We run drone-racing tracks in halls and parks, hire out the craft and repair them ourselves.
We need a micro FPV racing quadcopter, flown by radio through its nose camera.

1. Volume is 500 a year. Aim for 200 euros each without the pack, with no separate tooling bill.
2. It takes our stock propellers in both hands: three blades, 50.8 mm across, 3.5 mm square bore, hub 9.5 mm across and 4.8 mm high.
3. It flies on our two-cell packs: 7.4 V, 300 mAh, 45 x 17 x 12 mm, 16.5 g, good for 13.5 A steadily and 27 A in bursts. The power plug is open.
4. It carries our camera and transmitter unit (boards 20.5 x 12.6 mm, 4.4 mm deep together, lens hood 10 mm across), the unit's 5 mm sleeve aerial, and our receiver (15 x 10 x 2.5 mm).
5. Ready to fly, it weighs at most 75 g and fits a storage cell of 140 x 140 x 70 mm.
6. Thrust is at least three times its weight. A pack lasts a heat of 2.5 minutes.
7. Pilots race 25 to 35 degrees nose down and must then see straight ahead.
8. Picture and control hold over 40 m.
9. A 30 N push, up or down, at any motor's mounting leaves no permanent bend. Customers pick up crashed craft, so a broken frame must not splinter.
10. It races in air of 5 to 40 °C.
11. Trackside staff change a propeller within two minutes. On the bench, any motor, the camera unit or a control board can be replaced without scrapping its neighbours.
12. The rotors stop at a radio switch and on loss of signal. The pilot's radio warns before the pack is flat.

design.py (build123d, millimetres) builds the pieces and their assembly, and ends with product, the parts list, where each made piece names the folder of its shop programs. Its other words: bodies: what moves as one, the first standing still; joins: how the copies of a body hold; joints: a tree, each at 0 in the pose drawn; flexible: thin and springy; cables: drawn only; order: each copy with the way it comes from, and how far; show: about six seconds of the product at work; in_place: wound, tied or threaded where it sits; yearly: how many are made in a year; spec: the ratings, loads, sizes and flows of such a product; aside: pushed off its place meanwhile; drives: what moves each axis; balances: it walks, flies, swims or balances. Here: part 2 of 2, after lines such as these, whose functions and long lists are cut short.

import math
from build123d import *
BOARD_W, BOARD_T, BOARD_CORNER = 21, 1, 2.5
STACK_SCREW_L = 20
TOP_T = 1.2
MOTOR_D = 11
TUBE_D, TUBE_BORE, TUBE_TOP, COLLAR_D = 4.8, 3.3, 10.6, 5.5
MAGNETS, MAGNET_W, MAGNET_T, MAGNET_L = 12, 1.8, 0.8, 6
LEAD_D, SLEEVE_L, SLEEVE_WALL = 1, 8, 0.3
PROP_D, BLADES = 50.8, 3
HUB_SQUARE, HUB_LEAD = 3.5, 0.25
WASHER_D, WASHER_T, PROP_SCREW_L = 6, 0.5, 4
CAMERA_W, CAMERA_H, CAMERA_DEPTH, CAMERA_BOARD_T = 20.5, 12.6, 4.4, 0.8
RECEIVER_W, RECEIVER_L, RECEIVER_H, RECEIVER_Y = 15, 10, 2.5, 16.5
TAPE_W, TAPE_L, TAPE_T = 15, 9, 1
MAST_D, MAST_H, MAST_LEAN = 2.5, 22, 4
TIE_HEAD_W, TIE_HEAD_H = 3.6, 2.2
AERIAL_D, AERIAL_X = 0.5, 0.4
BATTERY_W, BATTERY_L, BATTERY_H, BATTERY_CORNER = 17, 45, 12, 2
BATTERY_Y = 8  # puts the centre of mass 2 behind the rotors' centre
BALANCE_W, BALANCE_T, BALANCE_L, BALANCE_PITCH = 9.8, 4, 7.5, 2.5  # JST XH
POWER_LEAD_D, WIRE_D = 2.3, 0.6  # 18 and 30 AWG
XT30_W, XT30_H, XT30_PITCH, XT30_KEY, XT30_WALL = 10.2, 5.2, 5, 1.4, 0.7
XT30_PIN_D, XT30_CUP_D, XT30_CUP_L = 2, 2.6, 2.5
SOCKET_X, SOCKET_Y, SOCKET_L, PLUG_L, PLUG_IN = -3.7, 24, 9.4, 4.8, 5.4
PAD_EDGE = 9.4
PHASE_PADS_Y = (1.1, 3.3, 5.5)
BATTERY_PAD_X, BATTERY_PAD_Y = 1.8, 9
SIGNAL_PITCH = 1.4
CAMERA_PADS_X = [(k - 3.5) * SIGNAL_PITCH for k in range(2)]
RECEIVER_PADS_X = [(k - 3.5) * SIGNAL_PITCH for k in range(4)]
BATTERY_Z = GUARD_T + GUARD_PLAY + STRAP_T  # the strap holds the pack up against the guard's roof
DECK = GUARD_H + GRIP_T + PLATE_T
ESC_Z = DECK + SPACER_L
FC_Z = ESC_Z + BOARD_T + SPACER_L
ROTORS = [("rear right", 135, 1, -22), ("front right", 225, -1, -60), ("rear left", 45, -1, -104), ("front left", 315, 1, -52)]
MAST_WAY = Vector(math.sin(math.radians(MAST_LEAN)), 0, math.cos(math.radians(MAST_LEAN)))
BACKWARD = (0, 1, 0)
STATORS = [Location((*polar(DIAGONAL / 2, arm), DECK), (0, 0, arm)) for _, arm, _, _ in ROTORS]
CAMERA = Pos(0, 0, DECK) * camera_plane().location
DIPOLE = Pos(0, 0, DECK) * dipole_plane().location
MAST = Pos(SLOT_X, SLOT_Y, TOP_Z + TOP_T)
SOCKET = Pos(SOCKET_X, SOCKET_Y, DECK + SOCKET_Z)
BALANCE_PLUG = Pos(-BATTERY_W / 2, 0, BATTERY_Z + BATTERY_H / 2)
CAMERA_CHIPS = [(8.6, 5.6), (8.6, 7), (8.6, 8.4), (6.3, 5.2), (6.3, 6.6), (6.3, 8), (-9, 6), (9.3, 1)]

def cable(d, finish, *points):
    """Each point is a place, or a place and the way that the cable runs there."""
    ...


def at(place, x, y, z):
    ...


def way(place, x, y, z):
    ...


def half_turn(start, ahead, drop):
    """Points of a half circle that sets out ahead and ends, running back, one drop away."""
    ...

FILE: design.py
def motor_leads(motor):
    """Three leads from the winding, through the sleeve, along the arm and round the stack screw to the edge pads."""
    sx, sy = (math.copysign(1, v) for v in tuple(motor.position)[:2])
    inward, low = way(motor, -1, 0, 0), LEAD_D / 2 + SLEEVE_WALL + 0.05
    leads = []
    for k, (pad, hump) in enumerate(zip(PHASE_PADS_Y, (0.7, 2.1, 3.5))):
        across = sx * sy * (k - 1) * LEAD_D
        leads.append(cable(
            LEAD_D, "black rubber",
            (at(motor, -3.6, across, low), inward),
            (at(motor, -MOTOR_D / 2 - SLEEVE_L - 0.3, across, low), inward),
            (at(motor, -21.5, 1.1 * across, hump), inward),
            (at(motor, -29, 1.1 * across, 0.7 + 0.4 * k), inward),
            ((sx * (13.6 - 1.05 * k), sy * (7.2 + 0.8 * k), DECK + 3.5 + 0.4 * k), (-0.15 * sx, -sy, 0.4)),
            ((sx * PAD_EDGE, sy * pad, ESC_Z + BOARD_T + LEAD_D / 2), (-0.8 * sx, -0.6 * sy, 0))))
    return leads


def camera_wire(x, colour):
    """A slack bow from the flight controller, under the cradle's saddle, to the transmitter's pads."""
    pad = 0.7 * x - 1.1
    return cable(WIRE_D, colour, ((x, -PAD_EDGE, FC_Z + BOARD_T + WIRE_D / 2), (0, -1, 0)), ((x + 0.3, -12.4, DECK + 5.8), (0.1, -0.3, -1)),
                 ((pad, -15.3, DECK + 3.5), (0, -1, 0)), (at(CAMERA, pad, 4, -CAMERA_DEPTH), way(CAMERA, 0, 0, 1)))


def receiver_wire(k, colour):
    """A slack bow from the flight controller down to the receiver's right end, beside the power leads."""
    x, y = RECEIVER_PADS_X[k], RECEIVER_Y + (k - 1.5) * SIGNAL_PITCH
    end = (-RECEIVER_W / 2, y, DECK + TAPE_T + RECEIVER_H / 2)
    return cable(WIRE_D, colour, ((x, PAD_EDGE, FC_Z + BOARD_T + WIRE_D / 2), (0, 1, 0.5)), ((x - 2, y - 1, DECK + 11), (-1, 0.6, 0)),
                 ((end[0] - 3, y, end[2] + 3), (0, 0, -1)), (end, (1, 0, 0)))


def power_leads(side, colour):
    """From the speed controller to the socket, and from the plug round to the battery: too short to reach a blade."""
    pole, outlet = side * XT30_PITCH / 2, (side * BATTERY_PAD_X, BATTERY_Y + BATTERY_L / 2, BATTERY_Z + BATTERY_H / 2)
    cup = at(SOCKET, pole, SOCKET_L + PLUG_L + XT30_CUP_L, 0)
    return [
        cable(POWER_LEAD_D, colour, ((side * BATTERY_PAD_X, BATTERY_PAD_Y, ESC_Z + BOARD_T + POWER_LEAD_D / 2), (-0.5, 1, 0)), (at(SOCKET, pole, -XT30_CUP_L, 0), BACKWARD)),
        cable(POWER_LEAD_D, colour, *half_turn(cup, BACKWARD, (outlet[0] - cup[0], 0, outlet[2] - cup[2])), (outlet, (0, -1, 0)))]


def balance_wire(k, colour):
    """33 long, from the pack's back round its right side to the plug under the strap."""
    start = (BATTERY_CORNER - BATTERY_W / 2, BATTERY_Y + BATTERY_L / 2, BATTERY_Z + BATTERY_H / 2 + k * BALANCE_PITCH)
    return cable(WIRE_D, colour, *half_turn(start, BACKWARD, (-BATTERY_CORNER - BALANCE_T / 2, 0, 0)),
                 (at(BALANCE_PLUG, -BALANCE_T / 2, BALANCE_L / 2, k * BALANCE_PITCH), (0, -1, 0)))


def aerial():
    """Up from the receiver, through the slot and the mast, and curling out of its top."""
    foot = Vector(at(MAST, AERIAL_X, 0, 0))
    top = foot + MAST_WAY * MAST_H
    return cable(AERIAL_D, "white plastic", ((4.5, RECEIVER_Y + 2, DECK + TAPE_T + RECEIVER_H), (0, 0, 1)), ((3.6, 23, DECK + 9.8), (-0.2, 1, 0.2)),
                 (foot - Vector(0, 0, TOP_T + TIE_HEAD_H), (0, 0, 1)), (foot, MAST_WAY), (top, MAST_WAY),
                 (top + Vector(2.5, 0.5, 3), (1, 0, 0.8)), (top + Vector(8, 1, 5.5), (1, 0, 0)), (top + Vector(16, 1.5, 4.6), (1, 0, -0.15)))


# ---------------------------------------------------------------- product

def copies(name, first, last=None):
    return [f"{name}-{k}" for k in range(first, (last or first) + 1)]


def magnets_of(n):
    pairs = MAGNETS // 2
    return [copy for name in ("Magnet", "Reversed magnet") for copy in copies(name, pairs * (n - 1) + 1, pairs * n)]


PROPELLERS = ["Propeller CCW-1", "Propeller CW-1", "Propeller CW-2", "Propeller CCW-2"]
TURNING = ["Motor shaft", "Bell cap", "Flux ring", "Upper bearing inner ring", "Lower bearing inner ring", "Shaft shim", "Shaft clip", "Propeller washer", "Propeller screw"]
CAMERA_PARTS = ["Camera board-1", "Transmitter board-1", "Lens-1", "Lens glass-1", "Camera crystal-1", *copies("Pin header", 1, 2), *copies("Camera capacitor", 1, len(CAMERA_CHIPS))]
NUMBERS = range(1, len(ROTORS) + 1)
ABOVE, BELOW = [0, 0, 1], [0, 0, -1]


def motor_joins(n):
    return [
        # Stator, bearings and flux ring are bonded with retaining compound; the finished bell is balanced with a dab of putty
        [f"Stator core-{n}", f"Motor base-{n}", "glue"],
        [f"Upper bearing outer ring-{n}", f"Motor base-{n}", "glue"],
        [f"Lower bearing outer ring-{n}", f"Motor base-{n}", "glue"],
        [f"Motor shaft-{n}", f"Bell cap-{n}", "press"],
        [f"Bell cap-{n}", f"Flux ring-{n}", "glue"],
        [PROPELLERS[n - 1], f"Bell cap-{n}", "press"],  # pushed on by hand; the screw draws it home
        [f"Shaft clip-{n}", f"Motor shaft-{n}", "snap"],
        *[[magnet, f"Flux ring-{n}", "glue"] for magnet in magnets_of(n)]]


def motor_steps(n):
    bell = [
        {"put": [f"Bell cap-{n}"]},
        {"put": [f"Motor shaft-{n}"], "from": BELOW, "travel": 5},
        {"put": [f"Flux ring-{n}"], "from": BELOW, "travel": 15},
        {"put": magnets_of(n), "from": BELOW, "travel": 14}]
    motor = [
        {"put": [f"Motor base-{n}"]},
        {"put": [f"Lower bearing outer ring-{n}", f"Lower bearing inner ring-{n}"], "from": BELOW, "travel": 5},
        {"put": [f"Upper bearing outer ring-{n}", f"Upper bearing inner ring-{n}"], "from": ABOVE, "travel": 5},
        {"put": [f"Stator core-{n}", f"Stator winding-{n}"], "from": ABOVE, "travel": 12},
        {"put": [f"@bell {n}"], "from": ABOVE, "travel": 15},
        {"put": [f"Shaft shim-{n}"], "from": BELOW, "travel": 4},
        {"put": [f"Shaft clip-{n}"], "from": list(way(STATORS[n - 1], -1, 0, 0)), "travel": 8}]
    return [{"group": f"bell {n}", "steps": bell}, {"group": f"motor {n}", "steps": motor}]


def male(d, pitch, length):
    return [{"male": True, "d": d, "pitch": pitch, "from": [0, 0, 0], "to": [0, 0, -length]}]


CAMERA_UNIT = "FPV camera 600 TVL with 5.8 GHz 25 mW transmitter, 5 V 1 W"
DIPOLE_UNIT = "5.8 GHz sleeve dipole"
STATOR_UNIT = "wound stator 0806, 9 slots, 6200 KV, 7.4 V 5 A"
BATTERY_UNIT = "LiPo battery 2S 7.4 V 300 mAh, 45C and 90C in bursts, with XT30 and JST XH plugs"
PROPELLER_UNIT = f"three-blade propeller {PROP_D} mm, clear polycarbonate, square bore {HUB_SQUARE}"
HEADER_UNIT = "board-to-board connector, 6 poles at 1.27 mm, 1 A a pole"

product = {
    "name": "Micro FPV racing quadcopter",
    "yearly": 500,
    "pieces": {
        # An arm bears 39 N at its motor and rings at 250 Hz; beyond that load it bends, and does not snap
        "Bottom plate": {"folder": "bottom_plate", "material": "aluminium 7075-T6", "finish": "#26282b anodised aluminium"},
        "Top plate": {"folder": "top_plate", "material": "aluminium 7075-T6", "finish": "#2e3235 anodised aluminium"},
        "Post": {"folder": "post", "material": "aluminium 6061-T6", "finish": "#c8281e anodised aluminium"},
        "Speed controller": {"folder": "speed_controller", "material": "FR4", "finish": "black plastic"},
        "Flight controller": {"folder": "flight_controller", "material": "FR4", "finish": "black plastic"},
        "Motor base": {"folder": "motor_base", "material": "aluminium 6061-T6", "finish": "#d81e2c anodised aluminium"},
        "Motor shaft": {"folder": "motor_shaft", "material": "stainless steel 420", "finish": "stainless steel"},
        "Bell cap": {"folder": "bell_cap", "material": "aluminium 6061-T6", "finish": "#2b2d30 anodised aluminium"},
        "Flux ring": {"folder": "flux_ring", "material": "mild steel S235", "finish": "blackened steel"},
        "Camera cradle": {"folder": "camera_cradle", "material": "PA12", "finish": "black plastic"},
        "Battery guard": {"folder": "battery_guard", "material": "PA12", "finish": "black plastic"},
        "Battery pad": {"folder": "battery_pad", "material": "foam", "finish": "black rubber"},
        "Receiver tape": {"folder": "receiver_tape", "material": "foam", "finish": "black rubber"},
        "Socket pad": {"folder": "socket_pad", "material": "foam", "finish": "black rubber"},
        "Propeller CCW": {"bought": f"{PROPELLER_UNIT}, anticlockwise", "material": "PC", "finish": "clear"},
        "Propeller CW": {"bought": f"{PROPELLER_UNIT}, clockwise", "material": "PC", "finish": "clear"},
        "Stack socket": {"bought": HEADER_UNIT, "material": "PA6", "finish": "black plastic", "grams": 0.07},
        "Stack header": {"bought": HEADER_UNIT, "material": "PA6", "finish": "black plastic", "grams": 0.05},
        "Stack screw": {"bought": "button head socket screw M2x20", "material": "steel", "finish": "stainless steel", "threads": male(2, 0.4, STACK_SCREW_L)},
        "Stack nut": {"bought": "ISO4032 M2", "finish": "stainless steel"},
        "Board spacer": {"bought": "nylon spacer M2, 3.5 x 3", "material": "PA6", "finish": "black plastic"},
        "Motor screw": {"bought": "ISO7045 M1.6x5", "finish": "blackened steel"},
        "Propeller screw": {"bought": "button head socket screw M2x4 with nylon locking patch", "material": "steel", "finish": "nickel", "threads": male(2, 0.4, PROP_SCREW_L)},
        "Propeller washer": {"bought": "washer M2, 2.2 x 6 x 0.5", "material": "steel", "finish": "nickel"},
        "Stator core": {"bought": STATOR_UNIT, "material": "electrical steel M270-35A", "finish": "#3f7d46 paint", "grams": 0.7},
        "Stator winding": {"bought": STATOR_UNIT, "material": "copper", "finish": "copper", "grams": 0.4},
        "Magnet": {"bought": "NdFeB arc magnet N48H (120 C), R5 x R4.2 x 1.8 x 6, north inside", "material": "neodymium", "finish": "nickel", "grams": 0.065},
        "Reversed magnet": {"bought": "NdFeB arc magnet N48H (120 C), R5 x R4.2 x 1.8 x 6, south inside", "material": "neodymium", "finish": "nickel", "grams": 0.065},
        "Upper bearing outer ring": {"bought": "ball bearing 681X, 1.5 x 4 x 1.2", "material": "steel", "finish": "steel", "grams": 0.06},
        "Upper bearing inner ring": {"bought": "ball bearing 681X, 1.5 x 4 x 1.2", "material": "steel", "finish": "steel", "grams": 0.02},
        "Lower bearing outer ring": {"bought": "ball bearing 681XZZ, 1.5 x 4 x 2", "material": "steel", "finish": "steel", "grams": 0.1},
        "Lower bearing inner ring": {"bought": "ball bearing 681XZZ, 1.5 x 4 x 2", "material": "steel", "finish": "steel", "grams": 0.03},
        "Shaft shim": {"bought": "brass shim washer 1.5 x 2.4 x 0.4", "material": "brass", "finish": "brass"},
        "Shaft clip": {"bought": "E-clip DIN 6799, size 1.2", "material": "spring steel", "finish": "blackened steel", "flexible": True},
        "Lead sleeve": {"bought": "heat-shrink tube 3 mm", "material": "rubber", "finish": "black rubber", "grams": 0.04},
        "Camera board": {"bought": CAMERA_UNIT, "material": "FR4", "finish": "black plastic", "grams": 0.7},
        "Transmitter board": {"bought": CAMERA_UNIT, "material": "FR4", "finish": "black plastic", "grams": 1},
        "Pin header": {"bought": CAMERA_UNIT, "material": "PA6", "finish": "black plastic", "grams": 0.08},
        "Lens": {"bought": CAMERA_UNIT, "material": "ABS", "finish": "black plastic", "grams": 1},
        "Lens glass": {"bought": CAMERA_UNIT, "material": "glass", "finish": "#232838 glass", "grams": 0.05},
        "Camera crystal": {"bought": CAMERA_UNIT, "material": "steel", "finish": "nickel", "grams": 0.01},
        "Camera capacitor": {"bought": CAMERA_UNIT, "material": "ceramic", "finish": "nickel", "grams": 0.002},
        "Dipole sleeve": {"bought": DIPOLE_UNIT, "material": "HDPE", "finish": "#c23a2c plastic", "grams": 0.1},
        "Dipole tube": {"bought": DIPOLE_UNIT, "material": "brass", "finish": "brass", "grams": 0.3},
        "Dipole cable": {"bought": DIPOLE_UNIT, "material": "copper", "finish": "#d8dadc plastic", "grams": 0.08},
        "Receiver": {"bought": "micro receiver 2.4 GHz with telemetry, CRSF, 5 V 0.25 W", "material": "FR4", "finish": "black rubber", "grams": 1},
        "Mast tie": {"bought": "miniature cable tie 1.6 mm", "material": "PA6", "finish": "black plastic"},
        "Mast sleeve": {"bought": "heat-shrink tube 3 mm, thick wall", "material": "rubber", "finish": "black rubber", "grams": 0.08},
        "Battery": {"bought": BATTERY_UNIT, "material": "lithium polymer", "finish": "#303236 plastic", "grams": 16.5},
        "Power plug": {"bought": "XT30U-F plug, 2 poles, 15 A and 30 A in bursts", "material": "PA6", "finish": "#d0242c plastic", "grams": 0.8},
        "Balance plug": {"bought": BATTERY_UNIT, "material": "PA6", "finish": "white plastic", "grams": 0.3},
        "Power socket": {"bought": "XT30U-M socket, 2 poles, 15 A and 30 A in bursts", "material": "PA6", "finish": "black plastic", "grams": 0.7},
        "Socket tie": {"bought": "cable tie 2.5 mm", "material": "PA6", "finish": "black plastic"},
        "Strap": {"bought": "hook-and-loop strap 10 x 110", "material": "fabric", "finish": "#2c3034 fabric", "inside": "#8c1820 fabric", "grams": 0.55},
    },
    "bodies": {
        "frame": ["Bottom plate-1"],
        **{f"{name} rotor": [*(f"{piece}-{n}" for piece in TURNING), *magnets_of(n), PROPELLERS[n - 1]] for n, (name, *_) in zip(NUMBERS, ROTORS)},
    },
    "joins": [
        *[join for n in NUMBERS for join in motor_joins(n)],
        ["Stack socket-1", "Speed controller-1", "solder"],
        ["Stack header-1", "Flight controller-1", "solder"],
        ["Camera cradle-1", "Bottom plate-1", "glue"],  # epoxy
        ["Transmitter board-1", "Camera cradle-1", "snap"],
        ["Dipole cable-1", "Transmitter board-1", "solder"],  # the cradle's saddle and the top plate's opening take the knocks on the sleeve
        ["Receiver tape-1", "Bottom plate-1", "glue"],
        ["Receiver-1", "Receiver tape-1", "glue"],
        ["Mast tie-1", "Top plate-1", "glue"],  # epoxy under the head and in the slot
        ["Mast sleeve-1", "Mast tie-1", "crimp"],  # shrunk on with hot air
        ["Battery pad-1", "Bottom plate-1", "glue"],
        ["Battery guard-1", "Battery pad-1", "glue"],
        ["Strap-1", "Bottom plate-1", "tie"],  # pulled tight and closed on its own hooks
        ["Strap-1", "Battery-1", "tie"],
        ["Strap-1", "Balance plug-1", "tie"],
        ["Socket pad-1", "Bottom plate-1", "glue"],
        ["Power socket-1", "Socket pad-1", "glue"],
        ["Socket tie-1", "Bottom plate-1", "tie"],
        ["Socket tie-1", "Power socket-1", "tie"],
        ["Power plug-1", "Power socket-1", "press"],  # gripped by its slit pins and parted by hand
    ],
    "joints": [{"name": name, "type": "hinge", "on": "frame", "moves": f"{name} rotor", "at": at(motor, 0, 0, TUBE_TOP / 2), "axis": [0, 0, sense]}
               for motor, (name, _, sense, _) in zip(STATORS, ROTORS)],
    # 6200 KV gives 1.54 mN m an ampere: 3 A steadily, 5 A at most, and 45,900 rpm at 7.4 V
    "drives": [{"joint": name, "by": [f"Stator core-{n}", magnets_of(n)[0]], "rated": 0.0046, "peak": 0.0077, "speed": 45900 * 6, "brake": False}
               for n, (name, *_) in zip(NUMBERS, ROTORS)],
    "balances": True,
    # Battery rail, 7.4 V: battery, XT30 plug and socket, 18 AWG leads, rear pads of the speed controller. Pulling the plug cuts all drives.
    #   It carries 3 A in a hover, 12.4 A at rated torque and 20.4 A at peak; the pack gives 13.5 A and 27 A in bursts, the plug bears 15 A and 30 A.
    #   A flight pack has no fuse or protection chip, as a cut-out in the air is a crash. The flight controller measures its voltage
    #   and sends it down the receiver's telemetry line; the pilot's radio calls a warning at 3.5 V a cell.
    #   Motors 1 to 4, 5 A each at most: one three-phase bridge each, three leads along the arm; back-EMF on the same leads senses the rotor.
    #   Flight controller, 0.4 A: two poles of the stack header; its other four carry the throttle signals.
    # 5 V rail, 1 A, from the flight controller's step-down converter: camera and transmitter (0.2 A, two wires), receiver (0.05 A, two wires and a serial line each way).
    # 3.3 V rails, 0.1 A, from a regulator on each board: processor and gyro; the four motor controllers.
    # The radio's arming switch, or loss of its signal, stops the motors. There are no brakes or encoders.
    # A lost craft beeps with its motors. The leads of motors, camera and receiver are soldered to the boards' edge pads.
    "cables": [
        *[lead for motor in STATORS for lead in motor_leads(motor)],
        *power_leads(-1, "black rubber"),
        *power_leads(1, "red rubber"),
        *[balance_wire(k, f"{colour} rubber") for k, colour in enumerate(("black", "blue", "red"), -1)],
        *[camera_wire(x, f"{colour} rubber") for x, colour in zip(CAMERA_PADS_X, ("black", "red"))],
        *[receiver_wire(k, f"{colour} rubber") for k, colour in enumerate(("red", "black", "yellow", "white"))],
        aerial(),
    ],
    "order": [
        *[step for n in NUMBERS for step in motor_steps(n)],
        {"group": "top", "steps": [
            {"put": ["Top plate-1"]},
            {"put": ["Mast tie-1"], "from": list(-MAST_WAY), "travel": 25},
            {"put": ["Mast sleeve-1"], "from": list(MAST_WAY), "travel": 25}]},
        {"group": "camera", "steps": [
            {"put": CAMERA_PARTS},
            {"put": ["Dipole sleeve-1", "Dipole tube-1", "Dipole cable-1"], "from": list(way(CAMERA, 0, 0, -1)), "travel": 8}]},  # soldered on the bench
        {"group": "lower board", "steps": [{"put": ["Speed controller-1"]}, {"put": ["Stack socket-1"], "from": ABOVE, "travel": 4}]},
        {"group": "upper board", "steps": [{"put": ["Flight controller-1"]}, {"put": ["Stack header-1"], "from": BELOW, "travel": 4}]},
        {"put": ["Bottom plate-1"]},
        *[{"put": [f"@motor {n}"], "from": ABOVE, "travel": 10} for n in NUMBERS],
        {"put": copies("Motor screw", 1, 12), "from": BELOW, "travel": 8},
        {"put": copies("Lead sleeve", 1, 4), "from": ABOVE, "travel": 20},  # slid along the leads and shrunk
        {"put": copies("Stack screw", 1, 4), "from": BELOW, "travel": 22},
        {"put": copies("Board spacer", 1, 4), "from": ABOVE, "travel": 20},
        {"put": ["Receiver tape-1", "Socket pad-1"], "from": ABOVE, "travel": 20},
        {"put": ["Receiver-1"], "from": ABOVE, "travel": 20},
        {"put": ["@lower board"], "from": ABOVE, "travel": 20},
        {"put": ["Power socket-1"], "from": ABOVE, "travel": 8},  # its leads and the motors' are soldered now, while the pads lie open
        {"put": ["Socket tie-1"], "in_place": "tied"},
        {"put": copies("Board spacer", 5, 8), "from": ABOVE, "travel": 20},
        {"put": ["@upper board"], "from": ABOVE, "travel": 20},
        {"put": copies("Post", 1, 4), "from": ABOVE, "travel": 20},
        {"put": ["Camera cradle-1"], "from": ABOVE, "travel": 20},
        {"put": ["@camera"], "from": list(way(CAMERA, 0, 1, 0)), "travel": 25},  # its wires and the receiver's are soldered before the top plate goes on
        # The top plate slides down over the dipole, with the loose stack screws let down into their posts
        {"put": ["@top"], "from": list(way(DIPOLE, 0, 0, 1)), "travel": 25, "aside": {screw: [0, 0, -3.5] for screw in copies("Stack screw", 1, 4)}},
        {"put": copies("Stack nut", 1, 4), "from": ABOVE, "travel": 6},
        {"put": PROPELLERS, "from": ABOVE, "travel": 10},
        {"put": copies("Propeller washer", 1, 4), "from": ABOVE, "travel": 5},
        {"put": copies("Propeller screw", 1, 4), "from": ABOVE, "travel": 8},
        {"put": ["Battery pad-1"], "from": BELOW, "travel": 10},
        {"put": ["Battery guard-1"], "from": BELOW, "travel": 20},
        {"put": ["Battery-1"], "from": list(BACKWARD), "travel": 50},
        {"put": ["Balance plug-1"], "from": [-1, 0, 0], "travel": 10},
        {"put": ["Strap-1"], "in_place": "wound"},
        {"put": ["Power plug-1"], "from": list(BACKWARD), "travel": 7},
    ],
    "show": [
        {"move": {name: 360 for name, *_ in ROTORS}, "seconds": 1.5, "steady": True},
        {"move": {name: 2160 for name, *_ in ROTORS}, "seconds": 2.5, "steady": True},
        {"move": {name: 3600 + 360 * sense for name, _, sense, _ in ROTORS}, "seconds": 2, "steady": True},
    ],
    "spec": {
        "grams": 68,
        "volts": 7.4,
    },
}
